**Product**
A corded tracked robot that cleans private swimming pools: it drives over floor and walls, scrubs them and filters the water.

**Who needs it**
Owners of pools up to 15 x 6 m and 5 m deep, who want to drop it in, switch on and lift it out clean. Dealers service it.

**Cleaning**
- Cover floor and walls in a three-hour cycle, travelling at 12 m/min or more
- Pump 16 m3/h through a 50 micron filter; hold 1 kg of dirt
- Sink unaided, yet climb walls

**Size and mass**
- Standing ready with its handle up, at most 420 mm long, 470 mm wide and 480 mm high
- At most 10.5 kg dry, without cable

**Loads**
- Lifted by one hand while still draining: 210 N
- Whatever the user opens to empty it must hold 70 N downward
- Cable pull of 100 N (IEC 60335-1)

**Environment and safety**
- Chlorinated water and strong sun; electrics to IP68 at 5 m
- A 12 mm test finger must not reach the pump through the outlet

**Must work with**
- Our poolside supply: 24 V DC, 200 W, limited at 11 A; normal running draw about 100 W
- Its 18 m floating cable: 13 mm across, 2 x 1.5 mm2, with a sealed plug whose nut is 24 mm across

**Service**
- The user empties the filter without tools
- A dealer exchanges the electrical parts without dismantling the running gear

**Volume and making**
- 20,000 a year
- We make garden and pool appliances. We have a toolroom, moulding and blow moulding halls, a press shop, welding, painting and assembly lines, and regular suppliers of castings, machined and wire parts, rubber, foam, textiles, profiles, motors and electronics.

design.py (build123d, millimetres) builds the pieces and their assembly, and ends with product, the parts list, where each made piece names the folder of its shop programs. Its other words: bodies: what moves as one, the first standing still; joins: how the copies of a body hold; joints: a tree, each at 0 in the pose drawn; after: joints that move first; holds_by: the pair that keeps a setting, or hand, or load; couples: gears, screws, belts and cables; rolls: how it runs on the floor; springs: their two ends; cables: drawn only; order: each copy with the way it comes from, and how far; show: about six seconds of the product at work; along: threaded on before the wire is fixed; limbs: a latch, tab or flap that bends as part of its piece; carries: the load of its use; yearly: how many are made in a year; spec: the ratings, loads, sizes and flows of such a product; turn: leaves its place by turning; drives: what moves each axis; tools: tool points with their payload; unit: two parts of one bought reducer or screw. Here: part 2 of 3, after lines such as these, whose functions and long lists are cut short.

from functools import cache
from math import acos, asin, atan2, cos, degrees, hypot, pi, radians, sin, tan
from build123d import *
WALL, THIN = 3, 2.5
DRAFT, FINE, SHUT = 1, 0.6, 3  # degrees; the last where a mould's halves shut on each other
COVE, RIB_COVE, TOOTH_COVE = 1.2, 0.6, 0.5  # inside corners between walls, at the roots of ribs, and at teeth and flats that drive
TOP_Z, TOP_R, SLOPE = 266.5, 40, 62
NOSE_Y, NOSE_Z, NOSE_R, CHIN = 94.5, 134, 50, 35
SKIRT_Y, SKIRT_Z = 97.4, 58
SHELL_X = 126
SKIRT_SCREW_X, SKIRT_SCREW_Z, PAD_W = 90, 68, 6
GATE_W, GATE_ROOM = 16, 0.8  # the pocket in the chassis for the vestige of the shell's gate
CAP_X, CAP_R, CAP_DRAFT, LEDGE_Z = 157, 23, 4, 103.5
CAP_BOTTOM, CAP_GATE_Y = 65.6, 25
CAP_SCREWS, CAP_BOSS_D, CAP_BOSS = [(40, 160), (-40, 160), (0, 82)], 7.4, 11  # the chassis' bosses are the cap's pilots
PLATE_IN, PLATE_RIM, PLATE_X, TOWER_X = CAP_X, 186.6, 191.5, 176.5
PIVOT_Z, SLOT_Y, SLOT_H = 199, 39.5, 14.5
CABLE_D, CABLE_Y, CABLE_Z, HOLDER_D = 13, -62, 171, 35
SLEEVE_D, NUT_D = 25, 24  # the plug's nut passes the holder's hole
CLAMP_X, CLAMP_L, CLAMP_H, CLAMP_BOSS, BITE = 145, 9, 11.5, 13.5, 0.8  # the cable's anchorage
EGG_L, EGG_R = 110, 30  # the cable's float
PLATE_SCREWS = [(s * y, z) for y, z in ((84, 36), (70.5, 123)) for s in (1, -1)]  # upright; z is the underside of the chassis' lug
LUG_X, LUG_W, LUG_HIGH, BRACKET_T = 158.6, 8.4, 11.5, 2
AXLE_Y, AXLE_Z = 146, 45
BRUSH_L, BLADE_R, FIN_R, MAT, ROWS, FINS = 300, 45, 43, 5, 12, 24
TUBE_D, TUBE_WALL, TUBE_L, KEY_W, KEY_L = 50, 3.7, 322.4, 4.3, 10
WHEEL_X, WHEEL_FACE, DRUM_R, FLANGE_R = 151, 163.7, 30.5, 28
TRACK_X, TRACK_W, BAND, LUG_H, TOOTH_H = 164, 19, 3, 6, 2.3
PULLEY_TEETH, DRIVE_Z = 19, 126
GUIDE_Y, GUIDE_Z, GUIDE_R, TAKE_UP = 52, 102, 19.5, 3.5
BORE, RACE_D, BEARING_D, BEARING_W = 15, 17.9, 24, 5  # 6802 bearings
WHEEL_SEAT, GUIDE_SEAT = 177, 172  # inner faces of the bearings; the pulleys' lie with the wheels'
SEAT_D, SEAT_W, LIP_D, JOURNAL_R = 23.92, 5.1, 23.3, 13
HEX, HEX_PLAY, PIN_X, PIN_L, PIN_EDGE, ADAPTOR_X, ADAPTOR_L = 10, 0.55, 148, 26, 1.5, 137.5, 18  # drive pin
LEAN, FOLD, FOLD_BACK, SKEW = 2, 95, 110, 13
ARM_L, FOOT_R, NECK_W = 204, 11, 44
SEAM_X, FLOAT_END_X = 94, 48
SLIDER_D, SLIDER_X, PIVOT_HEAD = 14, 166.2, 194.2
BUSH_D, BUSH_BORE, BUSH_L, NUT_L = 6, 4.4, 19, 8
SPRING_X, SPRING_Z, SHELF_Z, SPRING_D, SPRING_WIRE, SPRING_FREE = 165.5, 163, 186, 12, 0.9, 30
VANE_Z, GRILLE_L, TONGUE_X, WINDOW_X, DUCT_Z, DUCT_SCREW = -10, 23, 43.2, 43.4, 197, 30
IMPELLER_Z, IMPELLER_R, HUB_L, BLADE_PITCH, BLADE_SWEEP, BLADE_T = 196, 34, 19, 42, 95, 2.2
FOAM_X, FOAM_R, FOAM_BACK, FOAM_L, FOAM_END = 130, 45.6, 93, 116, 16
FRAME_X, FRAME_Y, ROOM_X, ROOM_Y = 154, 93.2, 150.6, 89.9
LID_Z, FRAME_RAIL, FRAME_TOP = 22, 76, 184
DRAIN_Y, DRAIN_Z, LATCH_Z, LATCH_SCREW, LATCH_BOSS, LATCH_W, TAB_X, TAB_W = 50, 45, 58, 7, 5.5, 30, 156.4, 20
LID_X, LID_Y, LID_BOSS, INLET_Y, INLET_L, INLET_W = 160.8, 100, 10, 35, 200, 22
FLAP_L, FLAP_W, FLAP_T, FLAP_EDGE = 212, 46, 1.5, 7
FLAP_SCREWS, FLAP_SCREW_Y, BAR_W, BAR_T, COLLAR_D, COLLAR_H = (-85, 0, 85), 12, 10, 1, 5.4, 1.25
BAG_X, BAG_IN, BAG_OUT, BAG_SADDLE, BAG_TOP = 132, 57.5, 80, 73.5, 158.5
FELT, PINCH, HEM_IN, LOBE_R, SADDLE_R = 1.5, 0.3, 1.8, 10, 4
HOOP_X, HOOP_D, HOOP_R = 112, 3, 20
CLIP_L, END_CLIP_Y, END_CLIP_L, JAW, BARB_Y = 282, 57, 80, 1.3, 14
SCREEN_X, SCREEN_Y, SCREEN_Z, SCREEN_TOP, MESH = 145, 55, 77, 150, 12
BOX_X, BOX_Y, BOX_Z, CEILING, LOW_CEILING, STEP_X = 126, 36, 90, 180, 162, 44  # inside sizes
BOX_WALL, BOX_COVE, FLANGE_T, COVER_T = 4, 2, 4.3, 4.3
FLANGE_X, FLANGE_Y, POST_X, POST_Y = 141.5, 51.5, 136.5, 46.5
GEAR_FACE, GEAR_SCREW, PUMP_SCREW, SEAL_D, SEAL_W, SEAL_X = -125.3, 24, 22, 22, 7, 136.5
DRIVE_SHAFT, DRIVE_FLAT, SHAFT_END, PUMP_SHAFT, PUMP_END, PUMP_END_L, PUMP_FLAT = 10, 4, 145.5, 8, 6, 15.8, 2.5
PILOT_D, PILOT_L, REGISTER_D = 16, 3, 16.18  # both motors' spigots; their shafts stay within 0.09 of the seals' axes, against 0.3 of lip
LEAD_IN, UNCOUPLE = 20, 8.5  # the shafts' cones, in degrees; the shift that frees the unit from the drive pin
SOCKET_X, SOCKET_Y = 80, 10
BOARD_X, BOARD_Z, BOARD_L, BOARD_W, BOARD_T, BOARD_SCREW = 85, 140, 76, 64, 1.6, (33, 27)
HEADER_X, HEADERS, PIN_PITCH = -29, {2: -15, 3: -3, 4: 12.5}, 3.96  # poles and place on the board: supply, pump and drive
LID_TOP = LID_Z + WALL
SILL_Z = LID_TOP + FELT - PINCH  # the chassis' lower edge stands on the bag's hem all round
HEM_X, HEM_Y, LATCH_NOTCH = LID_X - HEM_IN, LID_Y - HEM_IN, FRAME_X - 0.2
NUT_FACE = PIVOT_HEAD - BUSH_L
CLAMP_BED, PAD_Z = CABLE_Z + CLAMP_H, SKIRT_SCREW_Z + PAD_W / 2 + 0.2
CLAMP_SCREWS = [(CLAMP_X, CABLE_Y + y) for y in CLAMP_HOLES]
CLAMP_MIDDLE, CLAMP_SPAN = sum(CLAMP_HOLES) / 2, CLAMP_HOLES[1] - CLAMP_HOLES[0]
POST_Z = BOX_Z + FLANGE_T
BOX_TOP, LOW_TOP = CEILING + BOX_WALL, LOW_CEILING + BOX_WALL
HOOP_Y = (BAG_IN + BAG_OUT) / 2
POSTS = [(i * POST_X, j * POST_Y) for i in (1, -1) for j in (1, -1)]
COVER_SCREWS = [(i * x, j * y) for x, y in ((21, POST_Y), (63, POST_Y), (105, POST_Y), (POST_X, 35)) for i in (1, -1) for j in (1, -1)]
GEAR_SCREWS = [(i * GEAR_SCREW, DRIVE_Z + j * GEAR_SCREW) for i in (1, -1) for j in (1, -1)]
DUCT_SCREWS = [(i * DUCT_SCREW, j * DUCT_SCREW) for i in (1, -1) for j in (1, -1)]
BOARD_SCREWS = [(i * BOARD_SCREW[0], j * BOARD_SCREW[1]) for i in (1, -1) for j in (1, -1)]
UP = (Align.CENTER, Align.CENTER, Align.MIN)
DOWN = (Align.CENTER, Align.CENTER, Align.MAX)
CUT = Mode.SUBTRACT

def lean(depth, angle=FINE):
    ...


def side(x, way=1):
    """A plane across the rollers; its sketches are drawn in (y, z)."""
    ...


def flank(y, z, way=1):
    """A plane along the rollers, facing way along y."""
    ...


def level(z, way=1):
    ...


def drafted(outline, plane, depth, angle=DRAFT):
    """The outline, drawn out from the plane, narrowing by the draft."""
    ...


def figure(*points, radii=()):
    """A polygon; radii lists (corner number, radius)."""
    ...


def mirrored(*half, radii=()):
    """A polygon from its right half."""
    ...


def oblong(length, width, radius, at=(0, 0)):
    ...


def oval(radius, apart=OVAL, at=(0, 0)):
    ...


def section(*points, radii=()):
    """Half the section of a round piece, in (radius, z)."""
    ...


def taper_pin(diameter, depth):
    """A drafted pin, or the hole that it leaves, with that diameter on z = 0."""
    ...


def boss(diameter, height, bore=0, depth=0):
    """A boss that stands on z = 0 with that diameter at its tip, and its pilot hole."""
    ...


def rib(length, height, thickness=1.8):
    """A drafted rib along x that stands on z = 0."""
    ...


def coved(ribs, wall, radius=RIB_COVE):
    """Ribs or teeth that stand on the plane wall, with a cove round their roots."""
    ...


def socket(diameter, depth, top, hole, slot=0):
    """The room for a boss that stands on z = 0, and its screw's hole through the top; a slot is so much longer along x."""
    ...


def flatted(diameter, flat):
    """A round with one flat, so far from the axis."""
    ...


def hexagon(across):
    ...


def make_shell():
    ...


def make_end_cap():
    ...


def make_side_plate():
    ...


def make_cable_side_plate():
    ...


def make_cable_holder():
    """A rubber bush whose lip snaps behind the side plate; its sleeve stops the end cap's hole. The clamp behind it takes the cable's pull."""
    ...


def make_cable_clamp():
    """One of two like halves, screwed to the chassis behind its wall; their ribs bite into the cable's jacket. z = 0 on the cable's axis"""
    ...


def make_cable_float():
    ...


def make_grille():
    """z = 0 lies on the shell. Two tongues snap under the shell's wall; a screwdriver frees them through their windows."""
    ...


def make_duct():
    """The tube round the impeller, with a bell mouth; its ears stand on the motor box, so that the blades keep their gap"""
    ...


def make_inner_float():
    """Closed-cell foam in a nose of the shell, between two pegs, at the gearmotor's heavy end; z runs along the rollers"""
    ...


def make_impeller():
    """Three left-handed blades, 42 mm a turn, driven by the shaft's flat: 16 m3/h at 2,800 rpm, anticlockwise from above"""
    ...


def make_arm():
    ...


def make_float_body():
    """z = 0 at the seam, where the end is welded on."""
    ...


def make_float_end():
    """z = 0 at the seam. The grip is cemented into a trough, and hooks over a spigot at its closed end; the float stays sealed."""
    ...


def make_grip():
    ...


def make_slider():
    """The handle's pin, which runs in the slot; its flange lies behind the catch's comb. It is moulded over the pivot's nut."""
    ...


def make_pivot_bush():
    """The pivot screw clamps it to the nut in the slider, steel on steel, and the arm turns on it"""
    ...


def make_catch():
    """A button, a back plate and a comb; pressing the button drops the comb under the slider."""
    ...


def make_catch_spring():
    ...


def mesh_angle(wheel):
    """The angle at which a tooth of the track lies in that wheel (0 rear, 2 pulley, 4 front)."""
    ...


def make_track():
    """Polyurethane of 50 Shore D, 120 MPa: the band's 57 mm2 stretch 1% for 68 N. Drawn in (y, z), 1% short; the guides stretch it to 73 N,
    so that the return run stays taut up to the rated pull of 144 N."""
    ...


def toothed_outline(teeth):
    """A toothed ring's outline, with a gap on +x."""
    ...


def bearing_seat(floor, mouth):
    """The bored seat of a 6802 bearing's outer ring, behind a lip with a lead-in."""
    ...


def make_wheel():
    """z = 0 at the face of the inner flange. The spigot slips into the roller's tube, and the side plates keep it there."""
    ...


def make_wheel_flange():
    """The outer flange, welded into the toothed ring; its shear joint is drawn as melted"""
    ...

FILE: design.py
def hex_socket(depth):
    """The room for an end of the drive pin, with a lead-in; the pin may lie 2 degrees aslant, and so joins shafts that are 0.8 out of line."""
    with BuildPart() as room:
        add(drafted(hexagon(HEX + HEX_PLAY), Plane.XY, depth, 0.55))
        fillet([e for e in room.edges() if e.center().Z > 1], TOOTH_COVE)
        Cone(HEX / 2 + 1.2, HEX / 2, 1.2, align=UP)
    return room.part


def make_pulley():
    """z = 0 at the track's inner edge. It runs on a bearing and on the end cap's journal; a hexagon takes the drive pin"""
    seat, floor = WHEEL_SEAT - TRACK_X, PIN_X + PIN_L + 0.2 - TRACK_X
    with BuildPart() as pulley:
        add(coved(drafted(toothed_outline(PULLEY_TEETH), level(-0.8), TRACK_W + 1.3, 0.55), level(-0.3), TOOTH_COVE))
        with Locations((0, 0, -0.3)):
            Cylinder(21.5, 2.2, align=DOWN)
        revolve(section((0, -THIN), (JOURNAL_R + 0.6, -THIN), (JOURNAL_R + 0.25, 0.4 - THIN), (JOURNAL_R + 0.1, floor), (8.4, floor), (8.25, 0), (0, 0), radii=[(3, COVE), (4, COVE)]), mode=CUT)
        revolve(bearing_seat(seat, TRACK_W + 0.5), mode=CUT)
        with Locations((0, 0, seat)):
            Cylinder(11, 0.8, align=DOWN, mode=CUT)
        add(hex_socket(floor), mode=CUT)
    return pulley.part


def make_guide_wheel():
    """z = 0 at the track's inner edge"""
    seat = GUIDE_SEAT - TRACK_X
    mouth = seat + SEAT_W + 1.3
    with BuildPart() as guide:
        revolve(section((0, seat - 2.2), (17.1, seat - 2.2), (17.2, 0.5), (GUIDE_R - 0.1, 0.5), (GUIDE_R, seat), (GUIDE_R - 0.12, TRACK_W - 0.5), (17.25, TRACK_W - 0.5), (17.1, seat), (14.3, seat), (14.2, mouth), (0, mouth),
                        radii=[(corner, COVE) for corner in (1, 7, 8)]))
        revolve(bearing_seat(seat, mouth), mode=CUT)
        Cylinder(11, 30, mode=CUT)
    return guide.part


def make_adaptor():
    """From the gearmotor's flatted shaft to the hexagonal pin"""
    length, step = ADAPTOR_L, SHAFT_END + 0.5 - ADAPTOR_X
    with BuildPart() as adaptor:
        revolve(section((0, 0), (7.7, 0), (7.45, length - 0.5), (7, length), (0, length)))
        add(drafted(flatted(DRIVE_SHAFT + 0.3, DRIVE_FLAT + 0.15), Plane.XY, step, 0.55), mode=CUT)
        add(level(length, -1) * hex_socket(length + 0.5 - PIN_X + ADAPTOR_X), mode=CUT)
    return adaptor.part


def make_drive_pin():
    corner = HEX / 2 + 1
    with BuildPart() as pin:
        extrude(hexagon(HEX), PIN_L)
        revolve(section((0, 0), (corner - PIN_EDGE, 0), (corner, PIN_EDGE), (corner, PIN_L - PIN_EDGE), (corner - PIN_EDGE, PIN_L), (0, PIN_L)), mode=Mode.INTERSECT)
    return pin.part


def make_roller_tube():
    """Along x, with a notch in each end for the wheel's key"""
    with BuildPart() as tube:
        with BuildSketch(Plane.YZ):
            Circle(TUBE_D / 2)
            Circle(TUBE_D / 2 - TUBE_WALL, mode=CUT)
        extrude(amount=TUBE_L / 2, both=True)
        with BuildSketch(), GridLocations(TUBE_L, 1, 2, 1):
            SlotOverall(2 * KEY_L, KEY_W)
        extrude(amount=TUBE_D, mode=CUT)
    return tube.part


def make_brush():
    """Split blades alternate with rows of small fins."""
    mat, step = TUBE_D / 2 + MAT, BRUSH_L / FINS
    blades = []
    for stagger in (0, 1):
        with BuildPart() as blade:
            extrude(figure((mat - 1, -1.05), (BLADE_R, -0.65), (BLADE_R, 0.65), (mat - 1, 1.05)), BRUSH_L / 2, both=True)
            with Locations([(BLADE_R, 0, k * step - BRUSH_L / 2) for k in range(2 + stagger, FINS - 1, 2)]):
                Box(20, 4, 1.1, mode=CUT)
        blades.append(blade.part)
    with BuildPart() as fin:
        add(drafted(mirrored((4.2, -0.95), (4.2, 0.95)), side(mat - 1), FIN_R - mat + 1))
    with BuildPart() as brush:
        Cylinder(mat, BRUSH_L)
        add([Rot(0, 0, k * 360 / ROWS) * blades[k % 2] for k in range(ROWS)])
        with PolarLocations(0, ROWS, 180 / ROWS), Locations([(0, 0, (k + 0.5) * step - BRUSH_L / 2) for k in range(FINS)]):
            add(fin.part)
        Cylinder(0.98 * TUBE_D / 2, BRUSH_L, mode=CUT)  # stretched over its tube
    return brush.part


# ---------------------------------------------------------------- chassis and filter
def chassis_room(way):
    """The room above (1) or below (-1) the level of the motor posts."""
    depth = 130
    return drafted(oblong(2 * (ROOM_X + lean(depth)), 2 * (ROOM_Y + lean(depth)), 3), level(POST_Z + way * depth, -way), depth, FINE)


def skirt_ledge():
    """A ledge under the edges of shell and end caps, so that the pump draws through the bag and not round it."""
    low, step, end = SKIRT_Z - 0.2, SHELL_X + 0.3, FRAME_X - 0.5
    inner, outer = [CAP_BOTTOM - 0.2 + lean(CAP_X - x, SHUT) for x in (step, end)]
    dip = [(GATE_W / 2 + GATE_ROOM, low), (GATE_W / 2, low - GATE_ROOM)]  # under the shell's gate
    outline = mirrored((step + 2, low - 2), (step + 2, inner - 2), (end, outer - 2), (end, outer), (step, inner), (step, low), *dip)
    return Solid.extrude(Plane.XZ.offset(1 - FRAME_Y) * outline, (0, SKIRT_Y - FRAME_Y - 0.2, 0))


def lug():
    """A block on the chassis' end wall, with an upright pilot hole for a side plate's screw; y = 0 at its underside."""
    with BuildPart() as part:
        add(drafted(oblong(LUG_W, LUG_HIGH, 1, (0, LUG_HIGH / 2 - lean(LUG_X - FRAME_X))), Plane.XY, LUG_X - FRAME_X + LUG_W / 2, FINE))
        with Locations(Plane((0, -0.1, LUG_X - FRAME_X), x_dir=(1, 0, 0), z_dir=(0, 1, 0))):
            add(taper_pin(3.5, LUG_HIGH + 1), mode=CUT)
    return part.part


def lug_cores(way):
    """Grooves that thin an end wall behind its lugs, from the nearer edge."""
    top = CLAMP_BED + CLAMP_BOSS
    lower = [drafted(oblong(4, LUG_W - 2, 1, (way * ROOM_X, y)), level(SILL_Z), z + LUG_HIGH - 1 - SILL_Z, FINE) for y, z in PLATE_SCREWS if z < POST_Z]
    return lower + [drafted(oblong(4.4, LUG_W - 0.6, 1.2, (way * ROOM_X, y)), level(top, -1), top - z - 1, FINE) for y, z in PLATE_SCREWS if z > POST_Z]


def clamp_room():
    """The lower room, carried on up to the bed of the cable's clamp."""
    return drafted(oblong(2 * ROOM_X, 2 * ROOM_Y, 3), level(POST_Z), CLAMP_BED - POST_Z, FINE)


def clamp_ways():
    """The rooms under the bosses of the cable's clamp; they widen downward, and run into the end wall."""
    high = CLAMP_BED - POST_Z
    return [drafted(oval(3.85 + lean(high, SHUT), 20, (x + 10, y)), level(POST_Z), high, SHUT) for x, y in CLAMP_SCREWS]


def make_chassis():
    with BuildPart() as chassis:
        with BuildSketch(side(0)):
            add(mirrored((FRAME_Y, SILL_Z), (FRAME_Y, 145), (74, FRAME_TOP), radii=[(1, 20), (2, 6)]))
        extrude(amount=FRAME_X, both=True)
        extrude(side(FRAME_X) * oblong(CLAMP_SPAN + 14, 44, 4, (CABLE_Y + CLAMP_MIDDLE, CLAMP_BED + CLAMP_BOSS - 22)), -4)
        add([chassis_room(1), chassis_room(-1)], mode=CUT)
        with Locations((0, 0, FRAME_RAIL)):
            Box(2 * ROOM_X - 8, 2 * FRAME_Y, FRAME_TOP, align=UP, mode=CUT)
        with Locations(level(POST_Z)):
            with Locations(POSTS):
                add(boss(9.6, 18, 3.3))
            with GridLocations(ROOM_X + POST_X + 3, 2 * POST_Y - 6, 2, 2):
                add(rib(ROOM_X - POST_X - 1, 18, 3))
        for way in (1, -1):
            with Locations(side(way * FRAME_X, way)):
                with Locations(PLATE_SCREWS):
                    add(lug())
                with Locations(CAP_SCREWS):
                    add(boss(CAP_BOSS_D, CAP_BOSS))
                    with Locations(level(CAP_BOSS, -1)):
                        add(taper_pin(3, CAP_BOSS + 4), mode=CUT)
                with Locations((LATCH_SCREW, LATCH_Z), (-LATCH_SCREW, LATCH_Z)):
                    add(boss(6.2, LATCH_BOSS))
                    with Locations(level(LATCH_BOSS, -1)):
                        add(taper_pin(2.4, LATCH_BOSS + 4), mode=CUT)
            add(lug_cores(way), mode=CUT)
            add(Rot(0, 0, 90 - 90 * way) * skirt_ledge())
            with BuildSketch(side(way * FRAME_X, way)), Locations((DRAIN_Y, DRAIN_Z), (-DRAIN_Y, DRAIN_Z)):
                Circle(12)
                Circle(5, mode=CUT)
                for angle in (45, -45):
                    Rectangle(26, 3, rotation=angle, mode=CUT)
                Circle(2)
            extrude(amount=-4, mode=CUT)
            with Locations(level(PAD_Z, -1)), Locations([(x, -way * ROOM_Y) for x in (SKIRT_SCREW_X, -SKIRT_SCREW_X)]):  # pads for the shell's screws, under notches
                add(rib(PAD_W, PAD_W, 5))
                Box(PAD_W + 4, 10, FRAME_RAIL - PAD_Z, align=DOWN, mode=CUT)
            with Locations(flank(way * (FRAME_Y + 0.8), SKIRT_SCREW_Z, -way)), GridLocations(2 * SKIRT_SCREW_X, 1, 2, 1):
                Cylinder(PAD_W / 2, 1.6, align=UP)
                add(taper_pin(2.4, 8), mode=CUT)
        with Locations(side(-FRAME_X)), Locations((0, DRIVE_Z)):
            Cylinder(9, 8, mode=CUT)
        # the cable's way in, and the bosses for its clamp
        with BuildPart():
            add(clamp_ways())
            split(bisect_by=side(FRAME_X - 1), keep=Keep.BOTTOM)
            add(clamp_room(), mode=CUT)
        with Locations(level(CLAMP_BED)), Locations(CLAMP_SCREWS):
            add(boss(7.2, CLAMP_BOSS))
            with Locations((4, 0)):
                add(rib(8, CLAMP_BOSS, 3))
            with Locations(level(CLAMP_BOSS, -1)):
                add(taper_pin(3.1, CLAMP_BOSS), mode=CUT)
        with BuildSketch(side(FRAME_X)), Locations((CABLE_Y, CABLE_Z)):
            Circle(SLEEVE_D / 2 + 0.3)
        extrude(amount=-4.6, mode=CUT)
    return chassis.part


def make_drain_valve():
    """An umbrella that opens outward when the robot is lifted; its barbed stem is pulled through the vent's hub."""
    wall = FRAME_X - ROOM_X - lean(POST_Z - DRAIN_Z) - 0.3  # the stem is stretched, and draws it shut
    with BuildPart() as valve:
        revolve(section((0, 2.2), (4, 2), (14.5, 1.1), (14.5, 0), (1.95, 0), (1.95, -wall), (2.6, -wall), (2.6, -wall - 0.6), (1.4, -wall - 3.4), (0, -wall - 3.4)))
    return valve.part


def make_lid_latch():
    """A springy strip on the chassis; the lid's tab hangs in its window, so that the load can't bend it open. x = 0 on the chassis."""
    half, tail = LATCH_W / 2, LID_Z - 9
    with BuildPart() as latch:
        with BuildSketch(side(0)):
            add(mirrored((half, tail), (half, LATCH_Z + 7), radii=[(0, 3), (1, 3)]))
            with Locations((0, LID_Z + WALL / 2 + 0.3)):
                RectangleRounded(TAB_W + 1.6, WALL + 0.6, 0.6, mode=CUT)
        extrude(amount=2)
        extrude(section((0, tail), (1.1, tail), (0, tail + 2.2)), half, both=True, mode=CUT)  # lead-in
        with Locations(side(0)), Locations((LATCH_SCREW, LATCH_Z), (-LATCH_SCREW, LATCH_Z)):
            add(boss(10.4, LATCH_BOSS + 2))
            add(socket(6.2, LATCH_BOSS, 2, 3.2), mode=CUT)
    return latch.part


def make_lid():
    """z = 0 at its underside. It presses the bag's hem against the chassis' lower edge, as a gasket, and stands out beyond it for the clips."""
    with BuildPart() as lid:
        with BuildSketch():
            RectangleRounded(2 * LID_X, 2 * LID_Y, 2)
            with GridLocations(2 * LID_X, 1, 2, 1):
                Rectangle(2 * (LID_X - LATCH_NOTCH), LATCH_W + 2, mode=CUT)
        extrude(amount=WALL)
        with PolarLocations(0, 2):  # tabs for the latches
            add(extrude(section((LATCH_NOTCH, 0), (TAB_X, 0), (TAB_X, 0.9), (FRAME_X + 0.3, WALL), (LATCH_NOTCH, WALL)), TAB_W / 2, both=True, mode=Mode.PRIVATE))
        with GridLocations(1, 2 * (LID_Y - BARB_Y - 1.4), 1, 2):  # grooves for the clips' barbs
            Box(CLIP_L + 0.8, 3, 1.3, align=UP, mode=CUT)
        with GridLocations(2 * (LID_X - BARB_Y - 1.4), 2 * END_CLIP_Y, 2, 2):
            Box(3, END_CLIP_L + 0.8, 1.3, align=UP, mode=CUT)
        add(drafted(oblong(2 * BAG_X, 2 * BAG_OUT, 2), level(WALL), 8))  # the bag's mouth goes round this
        add(drafted(oblong(2 * BAG_X - 3.6, 2 * BAG_OUT - 3.6, 0.8), level(WALL + 8, -1), 8), mode=CUT)
        with Locations(level(WALL)), GridLocations(2 * HOOP_X, 2 * HOOP_Y, 2, 2):
            add(boss(7.4, 14, HOOP_D + 0.3))
        for way in (1, -1):
            add(drafted(oblong(INLET_L + 4.4, INLET_W + 4.4, 6, (0, way * INLET_Y)), level(0, -1), 9))
        for way in (1, -1):
            add(drafted(oblong(INLET_L + 0.4, INLET_W + 0.4, 4, (0, way * INLET_Y)), level(-9), 9 + WALL), mode=CUT)
        with Locations(level(0, -1)):
            add(boss(3.4, LID_BOSS))  # the sprue's stub, cut off level with the bosses beside it
            with GridLocations(1, 2 * HOOP_Y, 1, 2):
                add(rib(2 * BAG_X, 6))
            with GridLocations(2 * BAG_X, 1, 2, 1), Locations(Location((0, 0), 90)):
                add(rib(2 * HOOP_Y + 1.8, 6))
            with Locations([(x, way * FLAP_SCREW_Y) for x in FLAP_SCREWS for way in (1, -1)]):
                add(boss(6.2, LID_BOSS))
                with Locations(level(-WALL, -1)):  # the bar seats on these, and squeezes the flap by a sixth
                    add(boss(COLLAR_D, COLLAR_H))
                with Locations((0, 0, -WALL - COLLAR_H)):
                    add(taper_pin(2.5, 13), mode=CUT)
    return lid.part


def make_inlet_flap():
    """The pump's draught lifts it, and it falls shut on the dirt; the origin lies on the row of screws."""
    with BuildPart() as flap:
        with BuildSketch():
            add(oblong(FLAP_L, FLAP_W, 4, (0, FLAP_W / 2 - FLAP_EDGE)))
            with Locations([(x, 0) for x in FLAP_SCREWS]):
                Circle(COLLAR_D / 2 + 0.2, mode=CUT)
        extrude(amount=FLAP_T)
    return flap.part


def make_flap_bar():
    with BuildPart() as bar:
        with BuildSketch():
            RectangleRounded(INLET_L, BAR_W, 1.5)
            with Locations([(x, 0) for x in FLAP_SCREWS]):
                Circle(1.6, mode=CUT)
        extrude(amount=BAR_T)
    return bar.part


def bag_section(out):
    """The two lobes that rise on either side of the motor unit; z = 0 on the lid."""
    top, saddle = BAG_TOP - LID_TOP + out, BAG_SADDLE - LID_TOP + out
    return mirrored((BAG_OUT + out, 0), (BAG_OUT + out, top), (BAG_IN - out, top), (BAG_IN - out, saddle), radii=[(1, LOBE_R + out), (2, LOBE_R + out), (3, SADDLE_R - out)])


def hem_fold(wall):
    """The fold from a wall of the bag, so far from its middle, out into the hem."""
    with BuildSketch() as fold:
        with Locations((wall + 2 * FELT, 2 * FELT)):
            Circle(2 * FELT)
            Circle(FELT, mode=CUT)
            Rectangle(2 * FELT, 2 * FELT, align=(Align.MAX, Align.MAX), mode=Mode.INTERSECT)
    return fold.sketch


def make_filter_bag():
    """One flat panel of 50 micron felt, laid over both lobes, with a hem on each long side."""
    with BuildPart() as bag:
        with BuildSketch(side(0)):
            add(bag_section(FELT))
            add(bag_section(0), mode=CUT)
            Rectangle(2 * HEM_Y, 4 * FELT, mode=CUT)
            add(hem_fold(BAG_OUT))
            mirror(about=Plane.YZ)
        extrude(amount=BAG_X, both=True)
        with GridLocations(1, HEM_Y + BAG_OUT + 2 * FELT, 1, 2):
            Box(2 * HEM_X, HEM_Y - BAG_OUT - 2 * FELT, FELT, align=UP)
    return bag.part


def make_bag_end():
    """A flat panel that closes an end of the bag, sewn edge to edge with an overlock seam; its hem fills the gap between the long ones."""
    half = BAG_OUT + 2 * FELT
    with BuildPart() as end:
        with BuildSketch(side(BAG_X)):
            add(bag_section(FELT))
            Rectangle(2 * half, 12 * FELT)
            split(bisect_by=Plane.XZ.offset(-2 * FELT), keep=Keep.BOTTOM)
        extrude(amount=FELT)
        extrude(Plane.XZ * hem_fold(BAG_X), half, both=True)
        with BuildSketch(), Locations((HEM_X, 0)):
            Rectangle(HEM_X - BAG_X - 2 * FELT, 2 * half, align=(Align.MAX, Align.CENTER))
            Rectangle(2 * (HEM_X - LATCH_NOTCH), LATCH_W + 2, mode=CUT)
        extrude(amount=FELT)
    return end.part


def make_bag_support():
    """A wire hoop that holds one lobe up; its legs are sprung into the lid's sockets, and the bag lies over it. z = 0 on the lid."""
    high = BAG_TOP - LID_TOP - HOOP_D / 2
    with BuildPart() as hoop:
        with BuildLine(Plane.XZ):
            FilletPolyline((-HOOP_X, 0), (-HOOP_X, high), (HOOP_X, high), (HOOP_X, 0), radius=HOOP_R)
        with BuildSketch(), Locations((-HOOP_X, 0)):
            Circle(HOOP_D / 2)
        sweep()
    return hoop.part


def clip_section():
    """A channel that pinches the bag's hem to the lid, with a barb for the lid's groove; (0, 0) at the lid's lower edge."""
    high, throat, tip, hem = WALL + FELT - PINCH, WALL + 0.1, -BARB_Y - 3.5, 0.3 - HEM_IN
    return [(JAW, -JAW), (JAW, high + JAW), (-6.4, high + JAW), (-6.4, high + 0.6), (-5.4, high), (hem, high), (hem, throat), (0, throat), (0, 0),
            (-BARB_Y, 0), (-BARB_Y, 1), (-BARB_Y - 0.8, 1), (tip, -0.5), (tip, -JAW)]


def make_bag_clip():
    with BuildPart() as clip:
        extrude(side(0) * figure(*clip_section()), CLIP_L / 2, both=True)
    return clip.part


def make_end_clip():
    with BuildPart() as clip:
        extrude(side(0) * figure(*clip_section()), END_CLIP_L / 2, both=True)
    return clip.part


def screen_room():
    return drafted(oblong(2 * SCREEN_X - 3, 2 * SCREEN_Y - 3, 1), level(SCREEN_TOP, -1), SCREEN_TOP - SCREEN_Z - 2, 0.55)

def make_screen():
    """A lattice that keeps the bag off the motor unit."""
    cover = BOX_Z - COVER_T
    with BuildPart() as screen:
        extrude(Plane.XZ * mirrored((SCREEN_X, SCREEN_Z), (SCREEN_X - 0.2, POST_Z - 2), (BOX_X, POST_Z - 2), (BOX_X - 1, SCREEN_TOP)), SCREEN_Y, both=True)
        add(screen_room(), mode=CUT)
        with Locations(level(SCREEN_Z)):
            with GridLocations(MESH, MESH, 21, 8):
                Box(MESH - 3, MESH - 3, 6, mode=CUT)
            with Locations(POSTS):
                add(boss(13.6, cover - SCREEN_Z))
                Cone(4.8, 4.6, cover - SCREEN_Z - 2, align=UP, mode=CUT)
                Cylinder(2.3, 30, mode=CUT)
        with Locations(Plane.XZ), Locations((0, (SCREEN_TOP + POST_Z) / 2 - 3)), GridLocations(MESH, 19, 20, 3):
            Box(MESH - 3, 16, 2 * SCREEN_Y + 2, mode=CUT)
    return screen.part


# ---------------------------------------------------------------- motor unit
@cache
def box_body(out):
    """The dry room of the motor box; with out, its outside."""
    top, low, step = CEILING + out, LOW_CEILING + out, STEP_X + out
    with BuildPart() as body:
        add(drafted(oblong(2 * (BOX_X + out), 2 * (BOX_Y + out), 6 + out), level(BOX_Z), top - BOX_Z, FINE))
        extrude(Plane.XZ * figure((step - 4, top), (step, low), (BOX_X + 10, low), (BOX_X + 10, top)), BOX_Y + 10, both=True, mode=CUT)
        foot, brow = body.edges().filter_by(Axis.Y).filter_by_position(Axis.X, 0, step + 1).sort_by(Axis.Z)
        fillet(foot, BOX_COVE + BOX_WALL - out)
        fillet(body.edges().sort_by_distance(brow.center())[0], BOX_COVE + 1 + out)
        fillet(body.edges().filter_by(Axis.X).group_by(Axis.Z)[-1], BOX_COVE + out)  # runs on all round the top
    return body.part


def seal_outline(out=0.0):
    """The middle line of the cover's O-ring."""
    return oblong(2 * (BOX_X + 4.5 + out), 2 * (BOX_Y + 4.5 + out), 12 + out)


def make_motor_box():
    gear_wall = -(BOX_X + BOX_WALL)
    with BuildPart() as box:
        add(box_body(BOX_WALL))
        add(drafted(oblong(2 * FLANGE_X, 2 * FLANGE_Y, 5), level(BOX_Z), FLANGE_T))
        fillet(box.faces().filter_by(Plane.XY).sort_by(Axis.Z)[1].inner_wires()[0].edges(), BOX_COVE)
        with Locations(level(BOX_Z)), Locations(COVER_SCREWS):
            add(boss(7.2, 15))
        for x, y in COVER_SCREWS:
            if abs(y) == POST_Y:  # gussets stiffen the flange and the long walls
                with BuildSketch(level(POST_Z - 1)), Locations((x, y / POST_Y * (BOX_Y + 4.5))):
                    Rectangle(2.6, 7)
                with BuildSketch(level(LOW_CEILING - 8)), Locations((x, y / POST_Y * (BOX_Y + 2))):
                    Rectangle(1.4, 2)
                loft()
        with Locations(side(gear_wall + 2, -1)):
            with Locations((0, DRIVE_Z)):
                add(boss(SEAL_D + 6, SEAL_X + gear_wall + 2))
            with Locations(GEAR_SCREWS):
                Cylinder(5, 2, align=UP)
        with Locations(level(BOX_TOP)):
            add(boss(SEAL_D + 6, SEAL_W))
            with Locations((0, 0, -1)), Locations(DUCT_SCREWS):
                add(boss(6.2, DUCT_Z - BOX_TOP + 1, 2.4, DUCT_Z - BOX_TOP))
        add(box_body(0), mode=CUT)
        with Locations([(GEAR_FACE, way * GEAR_SCREW, DRIVE_Z) for way in (1, -1)]):  # two pads without draft seat the gearmotor square to its seal
            Box(2, 8, 2 * GEAR_SCREW + 12, align=(Align.MAX, Align.CENTER, Align.CENTER))
        for way in (1, -1):  # these slide in between the chassis' posts, and line the shaft up with the pulley
            guide, back = POST_Y - 5.1, POST_Y - 8.5
            extrude(level(POST_Z) * figure((1 - FLANGE_X, way * back), (1 - FLANGE_X, way * (guide - 1.5)), (-POST_X - 1, way * guide), (5 - BOX_X, way * guide), (5 - BOX_X, way * back)), 3)
        with Locations(level(LOW_CEILING + 1, -1)), Locations((BOARD_X, 0)), Locations(BOARD_SCREWS):
            add(boss(6, LOW_CEILING + 1 - BOARD_Z, 2.3, LOW_CEILING - BOARD_Z - 1))
        # one stepped pin forms each seal's bore and the register for its motor's spigot; motor screws and the cable socket
        with Locations(side(-SEAL_X)), Locations((0, DRIVE_Z)):
            Cylinder(SEAL_D / 2, SEAL_W, align=UP, mode=CUT)
            Cone(SEAL_D / 2 + 0.5, SEAL_D / 2, 0.6, align=UP, mode=CUT)
            Cylinder(REGISTER_D / 2, 14, align=UP, mode=CUT)
        with Locations(side(gear_wall)), Locations(GEAR_SCREWS):
            Cylinder(2.2, 14, mode=CUT)
        with Locations(level(BOX_TOP + SEAL_W, -1)):
            Cylinder(SEAL_D / 2, SEAL_W, align=UP, mode=CUT)
            Cone(SEAL_D / 2 + 0.5, SEAL_D / 2, 0.6, align=UP, mode=CUT)
            Cylinder(REGISTER_D / 2, 14, align=UP, mode=CUT)
            with GridLocations(2 * PUMP_SCREW, 1, 2, 1):
                Cylinder(2.2, 14, align=UP, mode=CUT)
        with Locations((SOCKET_X, SOCKET_Y, LOW_TOP)):
            Cylinder(8.15, 10, mode=CUT)
        # the cover's groove and screws
        with BuildSketch(level(BOX_Z)):
            add(seal_outline(2))
            add(seal_outline(-2), mode=CUT)
        extrude(amount=2.3, mode=CUT)
        with Locations(level(BOX_Z)):
            with Locations(COVER_SCREWS):
                add(taper_pin(3, 13), mode=CUT)
            with Locations(POSTS):
                Cylinder(2.3, 12, mode=CUT)
    return box.part


def make_box_cover():
    """z = 0 on the box's flange."""
    with BuildPart() as cover:
        add(drafted(oblong(2 * FLANGE_X, 2 * FLANGE_Y, 5), level(0, -1), COVER_T))
        add(drafted(oblong(2 * BOX_X - 0.6, 2 * BOX_Y - 0.6, 7.2), Plane.XY, 3, 3))
        add(drafted(oblong(2 * BOX_X - 4, 2 * BOX_Y - 4, 5.5), level(3, -1), 3, 3), mode=CUT)
        with Locations(level(-COVER_T, -1)):
            with GridLocations(1, 40, 1, 2):
                add(rib(2 * BOX_X, 5, 2))
            with GridLocations(42, 1, 5, 1), Locations(Location((0, 0), 90)):
                add(rib(2 * POST_Y, 5, 2))
        with Locations(COVER_SCREWS):
            Cylinder(1.9, 10, mode=CUT)
        with Locations(POSTS):
            Cylinder(2.3, 10, mode=CUT)
    return cover.part


def make_board():
    with BuildPart() as board:
        with BuildSketch():
            Rectangle(BOARD_L, BOARD_W)
            with Locations(BOARD_SCREWS):
                Circle(1.6, mode=CUT)
            for poles, y in HEADERS.items():
                with Locations((HEADER_X, y)), GridLocations(1, PIN_PITCH, 1, poles):
                    Circle(0.85, mode=CUT)
        extrude(amount=BOARD_T)
    return board.part


# ---------------------------------------------------------------- bought parts
def ring(inner, outer, height):
    with BuildPart() as part:
        Cylinder(outer / 2, height, align=UP)
        Cylinder(inner / 2, height, align=UP, mode=CUT)
    return part.part


def pan_screw(d, length, head, high, point):
    with BuildPart() as screw:
        revolve(section((0, high), (0.32 * head, high), (head / 2, 0.5 * high), (head / 2, 0), (d / 2, 0), (d / 2, point - length), (d / 2 - point / 2, -length), (0, -length)))
        with Locations((0, 0, high)):
            for angle in (0, 90):
                Box(0.55 * head, 0.12 * head, high, rotation=(0, 0, angle), mode=CUT)
    return screw.part


def tapping_screw(d, length):
    return pan_screw(d, length, 1.9 * d, 0.83 * d, 0.8 * d)


def lip_seal(shaft):
    """Two lips with grease between them; z = 0 on the dry side."""
    lip, rim = shaft / 2 - 0.3, SEAL_D / 2 + 0.12  # its lips are sold tight, and its rubber case oversize
    with BuildPart() as seal:
        revolve(section((lip, 0), (rim, 0), (rim, SEAL_W), (rim - 1.5, SEAL_W), (rim - 1.5, 2), (lip + 2.2, 2), (lip + 2.2, 6), (lip + 0.8, 6), (lip, 5), (lip, 4.2), (lip + 0.8, 3), (lip + 0.8, 1.6), (lip, 0.8)))
    return seal.part


def make_cover_seal():
    path = seal_outline().wire()
    with BuildPart() as seal:
        with BuildSketch(Plane(path @ 0, z_dir=path % 0)):
            Circle(1.5)
        sweep(path=path)
    return seal.part


def motor_spigot(shaft):
    """The bearing boss that stands out of a motor's face and centres it."""
    return section((shaft / 2 + 0.03, 0), (PILOT_D / 2, 0), (PILOT_D / 2, 0.5 - PILOT_L), (PILOT_D / 2 - 0.5, -PILOT_L), (shaft / 2 + 0.03, -PILOT_L))


def make_gearmotor():
    """z = 0 on the flange: gearbox, then magnet can and end bell."""
    with BuildPart() as motor:
        revolve(motor_spigot(DRIVE_SHAFT))
        extrude(oblong(60, 60, 6), 8)
        revolve(section((0, 8), (28, 8), (28, 30), (27, 30), (27, 70), (28, 70), (28, 82), (25, 85), (0, 85)))
        with Locations((0, 0, 84)), Locations((-21, 8), (-21, 14)):
            Box(4, 2.8, 4, align=UP)
        revolve(section((0, 0), (DRIVE_SHAFT / 2 + 0.03, 0), (DRIVE_SHAFT / 2 + 0.03, 14), (20, 14), (20, 25), (3.03, 25), (3.03, 32), (17.5, 32), (17.5, 77), (3.03, 77), (3.03, 83), (0, 83)), mode=CUT)
        with GridLocations(2 * GEAR_SCREW, 2 * GEAR_SCREW, 2, 2):
            Cylinder(2, 8, align=UP, mode=CUT)
    return motor.part


def make_gearmotor_shaft():
    """The output shaft on its planet carrier."""
    end = -(SHAFT_END + GEAR_FACE)
    with BuildPart() as shaft:
        revolve(section((0, end), (DRIVE_SHAFT / 2 - lean(2, LEAD_IN), end), (DRIVE_SHAFT / 2, end + 2), (DRIVE_SHAFT / 2, 14.05), (19, 14.05), (19, 21), (0, 21)))
        with Locations((DRIVE_FLAT + 2, 0, end)):
            Box(4, DRIVE_SHAFT, SHAFT_END - ADAPTOR_X + 0.4, align=UP, mode=CUT)
    return shaft.part


def armature(start, stack, radius, shaft, end):
    """A brushed motor's rotor from start to end: windings, slotted stack and commutator."""
    low, high = stack
    with BuildPart() as rotor:
        revolve(section((0, start), (shaft, start), (shaft, low - 5), (radius - 4, low - 4), (radius - 3, low), (radius, low), (radius, high), (radius - 3, high), (radius - 4, high + 4), (7, high + 5), (7, high + 13.95), (shaft, high + 13.95), (shaft, end), (0, end)))
        with Locations((0, 0, low)), PolarLocations(radius, 12):
            Box(4, 2, high - low, align=UP, mode=CUT)
    return rotor.part


def make_gearmotor_rotor():
    return armature(21.5, (38, 63), 17, 3, 82.95)


def make_pump_motor():
    """z = 0 on its face: magnet can, then the end cap with two opposed brush holders."""
    with BuildPart() as motor:
        revolve(motor_spigot(PUMP_SHAFT))
        revolve(section((0, 0), (30.5, 0), (32, 1.5), (32, 70), (31, 70), (31, 79), (11, 80), (11, 84), (0, 84)))
        with Locations((0, 0, 71)):
            Box(84, 12, 10, rotation=(0, 0, 40), align=UP)
        revolve(section((0, 0), (PUMP_SHAFT / 2 + 0.03, 0), (PUMP_SHAFT / 2 + 0.03, 10), (20.5, 10), (20.5, 72), (PUMP_SHAFT / 2 + 0.03, 72), (PUMP_SHAFT / 2 + 0.03, 81), (0, 81)), mode=CUT)
        with GridLocations(2 * PUMP_SCREW, 1, 2, 1):
            Cylinder(2, 9, align=UP, mode=CUT)
    return motor.part


def make_pump_rotor():
    """A polished cone leads the seal's lips from the impeller's journal up onto the shaft."""
    hub, cone = CEILING - IMPELLER_Z, (PUMP_SHAFT - PUMP_END) / 2 / lean(1, LEAD_IN)
    with BuildPart() as rotor:
        add(armature(hub + 0.3 + cone, (16, 58), 20, PUMP_SHAFT / 2, 80.95))
        with Locations((0, 0, hub + 0.3)):
            Cone(PUMP_END / 2, PUMP_SHAFT / 2, cone, align=UP)
        extrude(level(hub + 0.3, -1) * flatted(PUMP_END, PUMP_FLAT), PUMP_END_L + 0.3)
        with Locations((0, 0, hub - PUMP_END_L)):
            Cylinder(1.5, 10, align=UP, mode=CUT)
    return rotor.part


def make_socket():
    """A sealed two-pole bulkhead socket, M16 x 1.5 in the wall and M20 x 1.5 for the nut; z = 0 on the box."""
    with BuildPart() as socket:
        revolve(section((0, -11), (8, -11), (8, 1.2), (12.5, 1.2), (12.5, 4.2), (10, 4.2), (10, 15.2), (7, 15.2), (7, 4.2), (0, 4.2)))
        with GridLocations(1, 6, 1, 2), Locations((0, 0, -13)):
            Cylinder(1.2, 24, align=UP)
    return socket.part


def make_socket_nut():
    with BuildPart() as nut:
        extrude(hexagon(22), 5)
        Cylinder(8, 10, mode=CUT)
    return nut.part


def make_plug():
    with BuildPart() as plug:
        revolve(section((0, 4.4), (6.5, 4.4), (6.97, 5), (6.97, 15.2), (9, 15.2), (9, 18), (8, 18), (7.5, 31), (0, 31)))
        with GridLocations(1, 6, 1, 2):
            Cylinder(1.2, 12, align=UP, mode=CUT)
    return plug.part


def make_plug_nut():
    with BuildPart() as nut:
        revolve(section((10, 6), (NUT_D / 2, 6), (NUT_D / 2, 20), (NUT_D / 2 - 0.6, 21), (8.2, 21), (8.2, 18), (10, 18)))
        with Locations((0, 0, 21)), PolarLocations(9.9, 6):
            Cylinder(1, 3, mode=CUT)
    return nut.part


def make_header(poles):
    """JST VH, poles at 3.96 mm, with its keying wall."""
    with BuildPart() as header:
        Box(8.4, poles * PIN_PITCH - 0.1, 3.2, align=UP)
        with Locations((3.6, 0, 0)):
            Box(1.2, (poles - 1) * PIN_PITCH + 1, 9.4, align=UP)
        with GridLocations(1, PIN_PITCH, 1, poles), Locations((0, 0, -3)):
            Box(1.14, 1.14, 13.9, align=UP)
    return header.part


def make_lead_plug(poles):
    """Its two leads lie in the outermost poles, so that a plug on the wrong header closes no circuit."""
    with BuildPart() as plug:
        with Locations((0, 0, 3.2)):
            Box(6, poles * PIN_PITCH - 0.1, 13, align=UP)
            with GridLocations(1, PIN_PITCH, 1, poles):
                Box(1.1, 1.1, 8, align=UP, mode=CUT)
    return plug.part


def make_desiccant():
    with BuildPart() as sachet:
        Box(52, 12, 9, align=UP)
        fillet(sachet.edges(), 3)
    return sachet.part


def make_pivot_nut():
    with BuildPart() as nut:
        extrude(hexagon(7), NUT_L)
        Cylinder(2, NUT_L, align=UP, mode=CUT)
    return nut.part


# ---------------------------------------------------------------- places
SIDES = (Location(), Rot(0, 0, 180))  # cable side, drive side
HANDLE = Pos(0, 0, PIVOT_Z) * Rot(LEAN, 0, 0)
FLOAT_AT = (345, 70, EGG_R + 0.1)
BOARD = Pos(BOARD_X, 0, BOARD_Z) * Rot(180, 0, 0)
LID = Pos(0, 0, LID_Z)


def across(x, y, z, way=1, turn=0):
    """A round piece's axis along x, facing way, with its own x at the angle turn in (y, z)."""
    return Plane((x, y, z), x_dir=(0, cos(radians(turn)), sin(radians(turn))), z_dir=(way, 0, 0)).location


def upright(x, y, z, way=1):
    return Plane((x, y, z), x_dir=(1, 0, 0), z_dir=(0, 0, way)).location


ROLLERS = [(-AXLE_Y, mesh_angle(4)), (AXLE_Y, mesh_angle(0))]  # front, rear
WHEELS = [across(way * WHEEL_FACE, y, AXLE_Z, way, turn) for y, turn in ROLLERS for way in (1, -1)]
PULLEYS = [across(way * TRACK_X, 0, DRIVE_Z, way, mesh_angle(2)) for way in (1, -1)]
GUIDES = [across(way * TRACK_X, y, GUIDE_Z, way) for way in (1, -1) for y in (-GUIDE_Y, GUIDE_Y)]
BEARINGS = [*[at * Pos(0, 0, WHEEL_SEAT - WHEEL_FACE) for at in WHEELS], *[at * Pos(0, 0, WHEEL_SEAT - TRACK_X) for at in PULLEYS], *[at * Pos(0, 0, GUIDE_SEAT - TRACK_X) for at in GUIDES]]
MOTOR_SCREWS = [*[across(-BOX_X - BOX_WALL, y, z, -1) for y, z in GEAR_SCREWS], *[upright(way * PUMP_SCREW, 0, BOX_TOP) for way in (1, -1)]]
SOCKET = Pos(SOCKET_X, SOCKET_Y, LOW_TOP)
HEADER_AT = {poles: BOARD * Pos(HEADER_X, y, BOARD_T) for poles, y in HEADERS.items()}

if __name__ == "__main__":
    cap, arm, float_body, float_end, slider, catch = make_end_cap(), make_arm(), make_float_body(), make_float_end(), make_slider(), make_catch()
    track, wheel, flange, pulley, guide, tube, brush = make_track(), make_wheel(), make_wheel_flange(), make_pulley(), make_guide_wheel(), make_roller_tube(), make_brush()
    valve, latch, flap, bar, hoop, clip = make_drain_valve(), make_lid_latch(), make_inlet_flap(), make_flap_bar(), make_bag_support(), make_bag_clip()
    bush, spring = make_pivot_bush(), make_catch_spring()
    inner_ring, outer_ring, sealing_washer = ring(BORE, RACE_D, BEARING_W), ring(RACE_D + 0.4, BEARING_D, BEARING_W), ring(4, 9, 1)
    small_screw, cover_screw, long_screw, plate_screw = tapping_screw(2.9, 13), tapping_screw(3.5, 16), tapping_screw(4.2, 25), tapping_screw(4.2, 13)
    short_screw, clamp_screw, clamp, bag_end, end_clip = tapping_screw(2.9, 9.5), tapping_screw(3.5, 32), make_cable_clamp(), make_bag_end(), make_end_clip()
    motor_screw, pivot_screw, pivot_nut, inner_float = pan_screw(4, 12, 8, 3.1, 0.5), pan_screw(4, 25, 8, 3.1, 0.5), make_pivot_nut(), make_inner_float()
    assembly = Compound(children=[
        Location() * make_chassis(),  # Chassis-1
        Location() * make_shell(),  # Shell-1
        *[at * cap for at in SIDES],  # End cap
        SIDES[0] * make_cable_side_plate(),  # Cable side plate-1
        SIDES[1] * make_side_plate(),  # Side plate-1
        *[at * upright(LUG_X, y, z - BRACKET_T, -1) * plate_screw for at in SIDES for y, z in PLATE_SCREWS],  # Plate screw
        *[at * across(FRAME_X + CAP_BOSS + THIN, y, z) * cover_screw for at in SIDES for y, z in CAP_SCREWS],  # Cap screw
        *[at * Pos(x, SKIRT_Y, SKIRT_SCREW_Z) * Rot(-90, 0, 0) * short_screw for at in SIDES for x in (SKIRT_SCREW_X, -SKIRT_SCREW_X)],  # Shell screw
        Pos(0, 0, TOP_Z) * make_grille(),  # Grille-1
        *[across(-FOAM_X, way * NOSE_Y, NOSE_Z, 1, 90 - 90 * way) * inner_float for way in (1, -1)],  # Inner float
        Pos(0, 0, DUCT_Z) * make_duct(),  # Duct-1
        *[upright(x, y, DUCT_Z + THIN) * small_screw for x, y in DUCT_SCREWS],  # Duct screw
        across(TOWER_X, CABLE_Y, CABLE_Z) * make_cable_holder(),  # Cable holder-1
        *[Pos(CLAMP_X, CABLE_Y, CABLE_Z) * Rot(0, turn, 0) * clamp for turn in (0, 180)],  # Cable clamp
        *[upright(x, y, CABLE_Z - CLAMP_H, -1) * clamp_screw for x, y in CLAMP_SCREWS],  # Clamp screw
        Pos(FLOAT_AT) * Rot(-90, 0, 0) * make_cable_float(),  # Cable float-1
        *[at * catch for at in SIDES],  # Catch
        *[at * Pos(SPRING_X, 0, SPRING_Z + 0.05) * spring for at in SIDES],  # Catch spring
        *[at * across(SLIDER_X, 0, PIVOT_Z) * slider for at in SIDES],  # Slider
        *[at * across(NUT_FACE, 0, PIVOT_Z) * bush for at in SIDES],  # Pivot bush
        *[at * across(PIVOT_HEAD, 0, PIVOT_Z, 1, 45) * pivot_screw for at in SIDES],  # Pivot screw
        *[at * across(NUT_FACE - NUT_L, 0, PIVOT_Z) * pivot_nut for at in SIDES],  # Pivot nut
        *[HANDLE * at * arm for at in SIDES],  # Arm
        *[HANDLE * at * across(SEAM_X, 0, ARM_L) * float_body for at in SIDES],  # Float body
        *[HANDLE * at * across(SEAM_X, 0, ARM_L, -1, 180) * float_end for at in SIDES],  # Float end
        HANDLE * across(0, 0, ARM_L) * make_grip(),  # Grip-1
        *[across(way * (TRACK_X + TRACK_W / 2), 0, 0) * track for way in (1, -1)],  # Track
        *[Pos(0, y, AXLE_Z) * Rot(turn - 90, 0, 0) * tube for y, turn in ROLLERS],  # Roller tube
        *[across(0, y, AXLE_Z) * brush for y, turn in ROLLERS],  # Brush
        *[at * wheel for at in WHEELS],  # Wheel
        *[at * Pos(0, 0, TRACK_W + 0.6) * flange for at in WHEELS],  # Wheel flange
        *[at * pulley for at in PULLEYS],  # Pulley
        *[at * guide for at in GUIDES],  # Guide wheel
        *[at * inner_ring for at in BEARINGS],  # Bearing inner ring
        *[at * outer_ring for at in BEARINGS],  # Bearing outer ring
        across(-PIN_X, 0, DRIVE_Z, -1, mesh_angle(2)) * make_drive_pin(),  # Drive pin-1
        across(-ADAPTOR_X, 0, DRIVE_Z, -1, mesh_angle(2)) * make_adaptor(),  # Adaptor-1
        Location() * make_motor_box(),  # Motor box-1
        Pos(0, 0, BOX_Z) * make_box_cover(),  # Box cover-1
        Pos(0, 0, BOX_Z + 1.15) * make_cover_seal(),  # Cover seal-1
        *[upright(x, y, BOX_Z - COVER_T, -1) * cover_screw for x, y in COVER_SCREWS],  # Cover screw
        *[upright(x, y, BOX_Z - COVER_T - 2, -1) * long_screw for x, y in POSTS],  # Post screw
        across(GEAR_FACE, 0, DRIVE_Z) * make_gearmotor(),  # Gearmotor-1
        across(GEAR_FACE, 0, DRIVE_Z) * make_gearmotor_rotor(),  # Gearmotor rotor-1
        across(GEAR_FACE, 0, DRIVE_Z, 1, mesh_angle(2)) * make_gearmotor_shaft(),  # Gearmotor shaft-1
        across(SEAL_W - SEAL_X, 0, DRIVE_Z, -1) * lip_seal(DRIVE_SHAFT),  # Drive seal-1
        upright(0, 0, CEILING, -1) * make_pump_motor(),  # Pump motor-1
        upright(0, 0, CEILING, -1) * make_pump_rotor(),  # Pump rotor-1
        Pos(0, 0, BOX_TOP) * lip_seal(PUMP_SHAFT),  # Pump seal-1
        Pos(0, 0, IMPELLER_Z) * make_impeller(),  # Impeller-1
        Pos(0, 0, IMPELLER_Z + HUB_L) * pan_screw(3, 10, 5.6, 2.4, 0.4),  # Impeller screw-1
        *[at * sealing_washer for at in MOTOR_SCREWS],  # Sealing washer
        *[at * Pos(0, 0, 1) * motor_screw for at in MOTOR_SCREWS],  # Motor screw
        BOARD * make_board(),  # Board-1
        *[BOARD * Pos(x, y, BOARD_T) * small_screw for x, y in BOARD_SCREWS],  # Board screw
        HEADER_AT[2] * make_header(2),  # Header-1
        HEADER_AT[3] * make_header(3),  # Three-pole header-1
        HEADER_AT[4] * make_header(4),  # Four-pole header-1
        HEADER_AT[2] * make_lead_plug(2),  # Lead plug-1
        HEADER_AT[3] * make_lead_plug(3),  # Three-pole lead plug-1
        HEADER_AT[4] * make_lead_plug(4),  # Four-pole lead plug-1
        Pos(-80, -27, BOX_Z) * make_desiccant(),  # Desiccant-1
        SOCKET * make_socket(),  # Socket-1
        SOCKET * Pos(0, 0, -0.15) * ring(16, 24, 1.5),  # Socket seal-1
        SOCKET * Pos(0, 0, -BOX_WALL - 5) * make_socket_nut(),  # Socket nut-1
        SOCKET * make_plug(),  # Plug-1
        SOCKET * make_plug_nut(),  # Plug nut-1
        Location() * make_screen(),  # Screen-1
        *[at * across(FRAME_X, y, DRAIN_Z) * valve for at in SIDES for y in (DRAIN_Y, -DRAIN_Y)],  # Drain valve
        *[at * Pos(FRAME_X, 0, 0) * latch for at in SIDES],  # Lid latch
        *[at * across(FRAME_X + LATCH_BOSS + 2, y, LATCH_Z) * short_screw for at in SIDES for y in (LATCH_SCREW, -LATCH_SCREW)],  # Latch screw
        LID * make_lid(),  # Lid-1
        *[at * Pos(0, FLAP_SCREW_Y, LID_TOP) * flap for at in SIDES],  # Inlet flap
        *[at * Pos(0, FLAP_SCREW_Y, LID_TOP + COLLAR_H) * bar for at in SIDES],  # Flap bar
        *[at * Pos(x, FLAP_SCREW_Y, LID_TOP + COLLAR_H + BAR_T) * small_screw for at in SIDES for x in FLAP_SCREWS],  # Flap screw
        *[at * Pos(0, HOOP_Y, LID_TOP) * hoop for at in SIDES],  # Bag support
        Pos(0, 0, LID_TOP) * make_filter_bag(),  # Filter bag-1
        *[at * Pos(0, 0, LID_TOP) * bag_end for at in SIDES],  # Bag end
        *[at * Pos(0, LID_Y, LID_Z) * clip for at in SIDES],  # Bag clip
        *[at * Pos(LID_X, y, LID_Z) * Rot(0, 0, -90) * end_clip for at in SIDES for y in (END_CLIP_Y, -END_CLIP_Y)],  # End clip
    ])


# ---------------------------------------------------------------- product
def copies(name, *numbers):
    return [f"{name}-{n}" for n in numbers]


def all_of(name, count):
    return copies(name, *range(1, count + 1))


def made(name, material, finish, **more):
    return {name: {"folder": name.lower().replace(" ", "_"), "material": material, "finish": finish, **more}}


def bought(name, what, finish=None, **more):
    return {name: {"bought": what, **({"finish": finish} if finish else {}), **more}}


def thread(male, d, pitch, start, end):
    return {"male": male, "d": d, "pitch": pitch, "from": list(start), "to": list(end)}


def put(names, way=None, travel=None, **more):
    return {"put": [names] if isinstance(names, str) else names, **({"from": way, "travel": travel} if way else {}), **more}


def plate_screws(first):
    """They go straight up, between the chassis and the track."""
    return put(copies("Plate screw", *range(first, first + 4)), NZ, 145)


def bearing(n):
    return [f"Bearing inner ring-{n}", f"Bearing outer ring-{n}"]


def lead(d, colour, *points):
    return {"d": d, "finish": colour, "through": [["frame", list(at), list(way)] for at, way in points]}


def pole_y(poles, way):
    """Where the red (1) or the black (-1) lead leaves a plug on the board."""
    return -HEADERS[poles] - way * (poles - 1) * PIN_PITCH / 2


def wheel_group(n, way):
    return {"group": f"wheel {n}", "steps": [put(f"Wheel-{n}"), put(bearing(n), [way, 0, 0], 25), put(f"Wheel flange-{n}", [way, 0, 0], 10)]}


def roller_group(k):
    right, left = 2 * k - 1, 2 * k
    return [wheel_group(right, 1), wheel_group(left, -1),
            {"group": f"roller {k}", "steps": [put(f"Roller tube-{k}"), put(f"Brush-{k}", X, 320), put(f"@wheel {right}", X, 30), put(f"@wheel {left}", NX, 30)]}]


def plate_group(k, plate, way):
    """A side plate with its guides, pulley, catch and slider."""
    inward, outward = [-way, 0, 0], [way, 0, 0]
    idlers = [(f"Pulley-{k}", 4 + k), (f"Guide wheel-{2 * k - 1}", 5 + 2 * k), (f"Guide wheel-{2 * k}", 6 + 2 * k)]
    return [*[{"group": name, "steps": [put(name), put(bearing(n), outward, 20)]} for name, n in idlers],
            {"group": f"slider {k}", "steps": [put(f"Pivot nut-{k}"), put(f"Slider-{k}", inward, 15)]},  # moulded over it
            {"group": f"catch {k}", "steps": [put(f"Catch-{k}"), put(f"@slider {k}", path=[[0, 0, 11.5], [0, 60, 0]])]},
            {"group": f"plate {k}", "steps": [put(plate), *[put(f"@{name}", inward, 40) for name, _ in idlers], put(f"@catch {k}", inward, 35), put(f"Catch spring-{k}", inward, 25)]}]


X, NX, Y, NY, Z, NZ = [1, 0, 0], [-1, 0, 0], [0, 1, 0], [0, -1, 0], [0, 0, 1], [0, 0, -1]
TEAL, PLUM, YELLOW, WHITE, BLACK = "#05909a plastic", "#93405f plastic", "#f5d21e plastic", "#f1eee6 plastic", "#1d1d1f plastic"
POM, STEEL = "acetal (POM)", "stainless steel 316"
GEARMOTOR, PUMP = "brushed DC motor 24 V 25 W with planetary gearbox 45:1, 67 rpm", "brushed DC motor 24 V 70 W, 2800 rpm, with ball bearings"
PLUG_Z = BOARD_Z - BOARD_T - 16.2  # where the leads leave the board's plugs
PLUG_X = BOARD_X + HEADER_X
BOARD_HEADERS, BOARD_PLUGS = ["Header-1", "Three-pole header-1", "Four-pole header-1"], ["Lead plug-1", "Three-pole lead plug-1", "Four-pole lead plug-1"]

product = {
    "name": "Diagnostic Pro tracked pool cleaning robot",
    "yearly": 20000,
    "pieces": {
        **made("Chassis", "ABS", WHITE),
        **made("Shell", "ASA", TEAL),
        **made("End cap", "ASA", PLUM),
        **made("Side plate", "ASA", TEAL),
        **made("Cable side plate", "ASA", TEAL),
        **made("Grille", "ASA", YELLOW),
        **made("Duct", "ABS", YELLOW),
        **made("Inner float", "foam", "white foam"),
        **made("Cable holder", "rubber EPDM", "black rubber"),
        **made("Cable clamp", "PBT-GF30", BLACK),
        **made("Cable float", "foam", "#2466b5 plastic"),
        **made("Catch", POM, YELLOW),
        **made("Catch spring", "stainless steel 304", "stainless steel"),
        **made("Slider", POM, WHITE),
        **made("Pivot bush", STEEL, "stainless steel"),
        **made("Arm", "ASA", PLUM),
        **made("Float body", "ASA", TEAL),
        **made("Float end", "ASA", YELLOW),
        **made("Grip", "PVC", TEAL),
        **made("Track", "TPU", "#b9b7b0 plastic"),
        **made("Roller tube", "PVC", "grey plastic"),
        **made("Brush", "TPE", "#ee1c1c plastic"),
        **made("Wheel", POM, WHITE),
        **made("Wheel flange", POM, WHITE),
        **made("Pulley", POM, WHITE),
        **made("Guide wheel", POM, WHITE),
        **made("Drive pin", STEEL, "stainless steel"),
        **made("Adaptor", STEEL, "stainless steel"),
        **made("Motor box", "PBT-GF30", BLACK),
        **made("Box cover", "PBT-GF30", BLACK),
        **made("Impeller", "PBT-GF30", "#e8d9a0 plastic"),
        **made("Board", "FR4", "green"),
        **made("Screen", "PP", "grey plastic"),
        **made("Drain valve", "rubber EPDM", "black rubber"),
        **made("Lid latch", POM, WHITE),
        **made("Lid", "ABS", "#55585c plastic"),
        **made("Inlet flap", "rubber EPDM", "black rubber"),
        **made("Flap bar", STEEL, "stainless steel"),
        **made("Bag support", STEEL, "stainless steel"),
        **made("Filter bag", "felt", "white felt"),
        **made("Bag end", "felt", "white felt"),
        **made("Bag clip", "PVC", "#55585c plastic"),
        **made("End clip", "PVC", "#55585c plastic"),
        **{name: {"bought": f"TAPPING {size}", "finish": "stainless steel"} for size, names in (
            ("2.9x9.5", ("Latch screw", "Shell screw")), ("2.9x13", ("Board screw", "Flap screw", "Duct screw")), ("3.5x16", ("Cover screw", "Cap screw")),
            ("3.5x32", ("Clamp screw",)), ("4.2x13", ("Plate screw",)), ("4.2x25", ("Post screw",))) for name in names},
        **bought("Motor screw", "ISO7045 M4x12", "stainless steel"),  # bought with a locking patch on the thread
        **bought("Impeller screw", "ISO7045 M3x10", "stainless steel"),  # bought with a locking patch on the thread
        **bought("Pivot screw", "ISO7045 M4x25", "stainless steel"),  # bought with a locking patch on the thread
        **bought("Pivot nut", "hexagon spacer M4 x 8, 7 across flats, tapped through", "stainless steel", material=STEEL, grams=1.9, threads=[thread(False, 4, 0.7, (0, 0, 0), (0, 0, NUT_L))]),
        **bought("Bearing inner ring", "BEARING 6802", "stainless steel"),  # in 316, with rubber seals
        **bought("Bearing outer ring", "BEARING 6802", "stainless steel"),
        **bought("Sealing washer", "bonded sealing washer M4, stainless and NBR", "stainless steel", grams=0.3),
        **bought("Drive seal", "double-lip shaft seal 10 x 22 x 7", "black rubber", material="rubber NBR", grams=4),
        **bought("Pump seal", "double-lip shaft seal 8 x 22 x 7", "black rubber", material="rubber NBR", grams=4),
        **bought("Cover seal", "O-ring 208 x 3", "black rubber", material="rubber NBR", grams=6),

        **bought("Gearmotor", GEARMOTOR, "aluminium", grams=900, threads=[thread(False, 4, 0.7, (y, z - DRIVE_Z, 0), (y, z - DRIVE_Z, 8)) for y, z in GEAR_SCREWS]),
        **bought("Gearmotor rotor", GEARMOTOR, "copper", grams=210),
        **bought("Gearmotor shaft", GEARMOTOR, "stainless steel", grams=85),
        **bought("Pump motor", PUMP, "dark grey paint", grams=950, threads=[thread(False, 4, 0.7, (x, 0, 0), (x, 0, 9)) for x in (PUMP_SCREW, -PUMP_SCREW)]),
        **bought("Pump rotor", PUMP, "stainless steel", grams=450, threads=[thread(False, 3, 0.5, (0, 0, CEILING - IMPELLER_Z - PUMP_END_L), (0, 0, CEILING - IMPELLER_Z - PUMP_END_L + 10))]),
        **bought("Header", "JST VH header B2P-VH, 10 A", WHITE, material="PA6", grams=0.6),
        **bought("Three-pole header", "JST VH header B3P-VH, 10 A", WHITE, material="PA6", grams=0.9),
        **bought("Four-pole header", "JST VH header B4P-VH, 10 A", WHITE, material="PA6", grams=1.2),
        **bought("Lead plug", "JST VH keyed plug VHR-2N, 10 A", WHITE, material="PA6", grams=0.8),
        **bought("Three-pole lead plug", "JST VH keyed plug VHR-3N, 10 A", WHITE, material="PA6", grams=1),
        **bought("Four-pole lead plug", "JST VH keyed plug VHR-4N, 10 A", WHITE, material="PA6", grams=1.2),
        **bought("Desiccant", "self-adhesive silica gel sachet 5 g", "#c9a273 paint", material="card", grams=5),
        **bought("Socket", "IP68 bulkhead socket, 2 poles, 10 A", BLACK, material="PA6", grams=10, threads=[thread(True, 16, 1.5, (0, 0, 1), (0, 0, -11)), thread(True, 20, 1.5, (0, 0, 4.2), (0, 0, 15.2))]),
        **bought("Socket seal", "flat seal 16 x 24 x 1.5", "black rubber", material="rubber EPDM", grams=0.5),
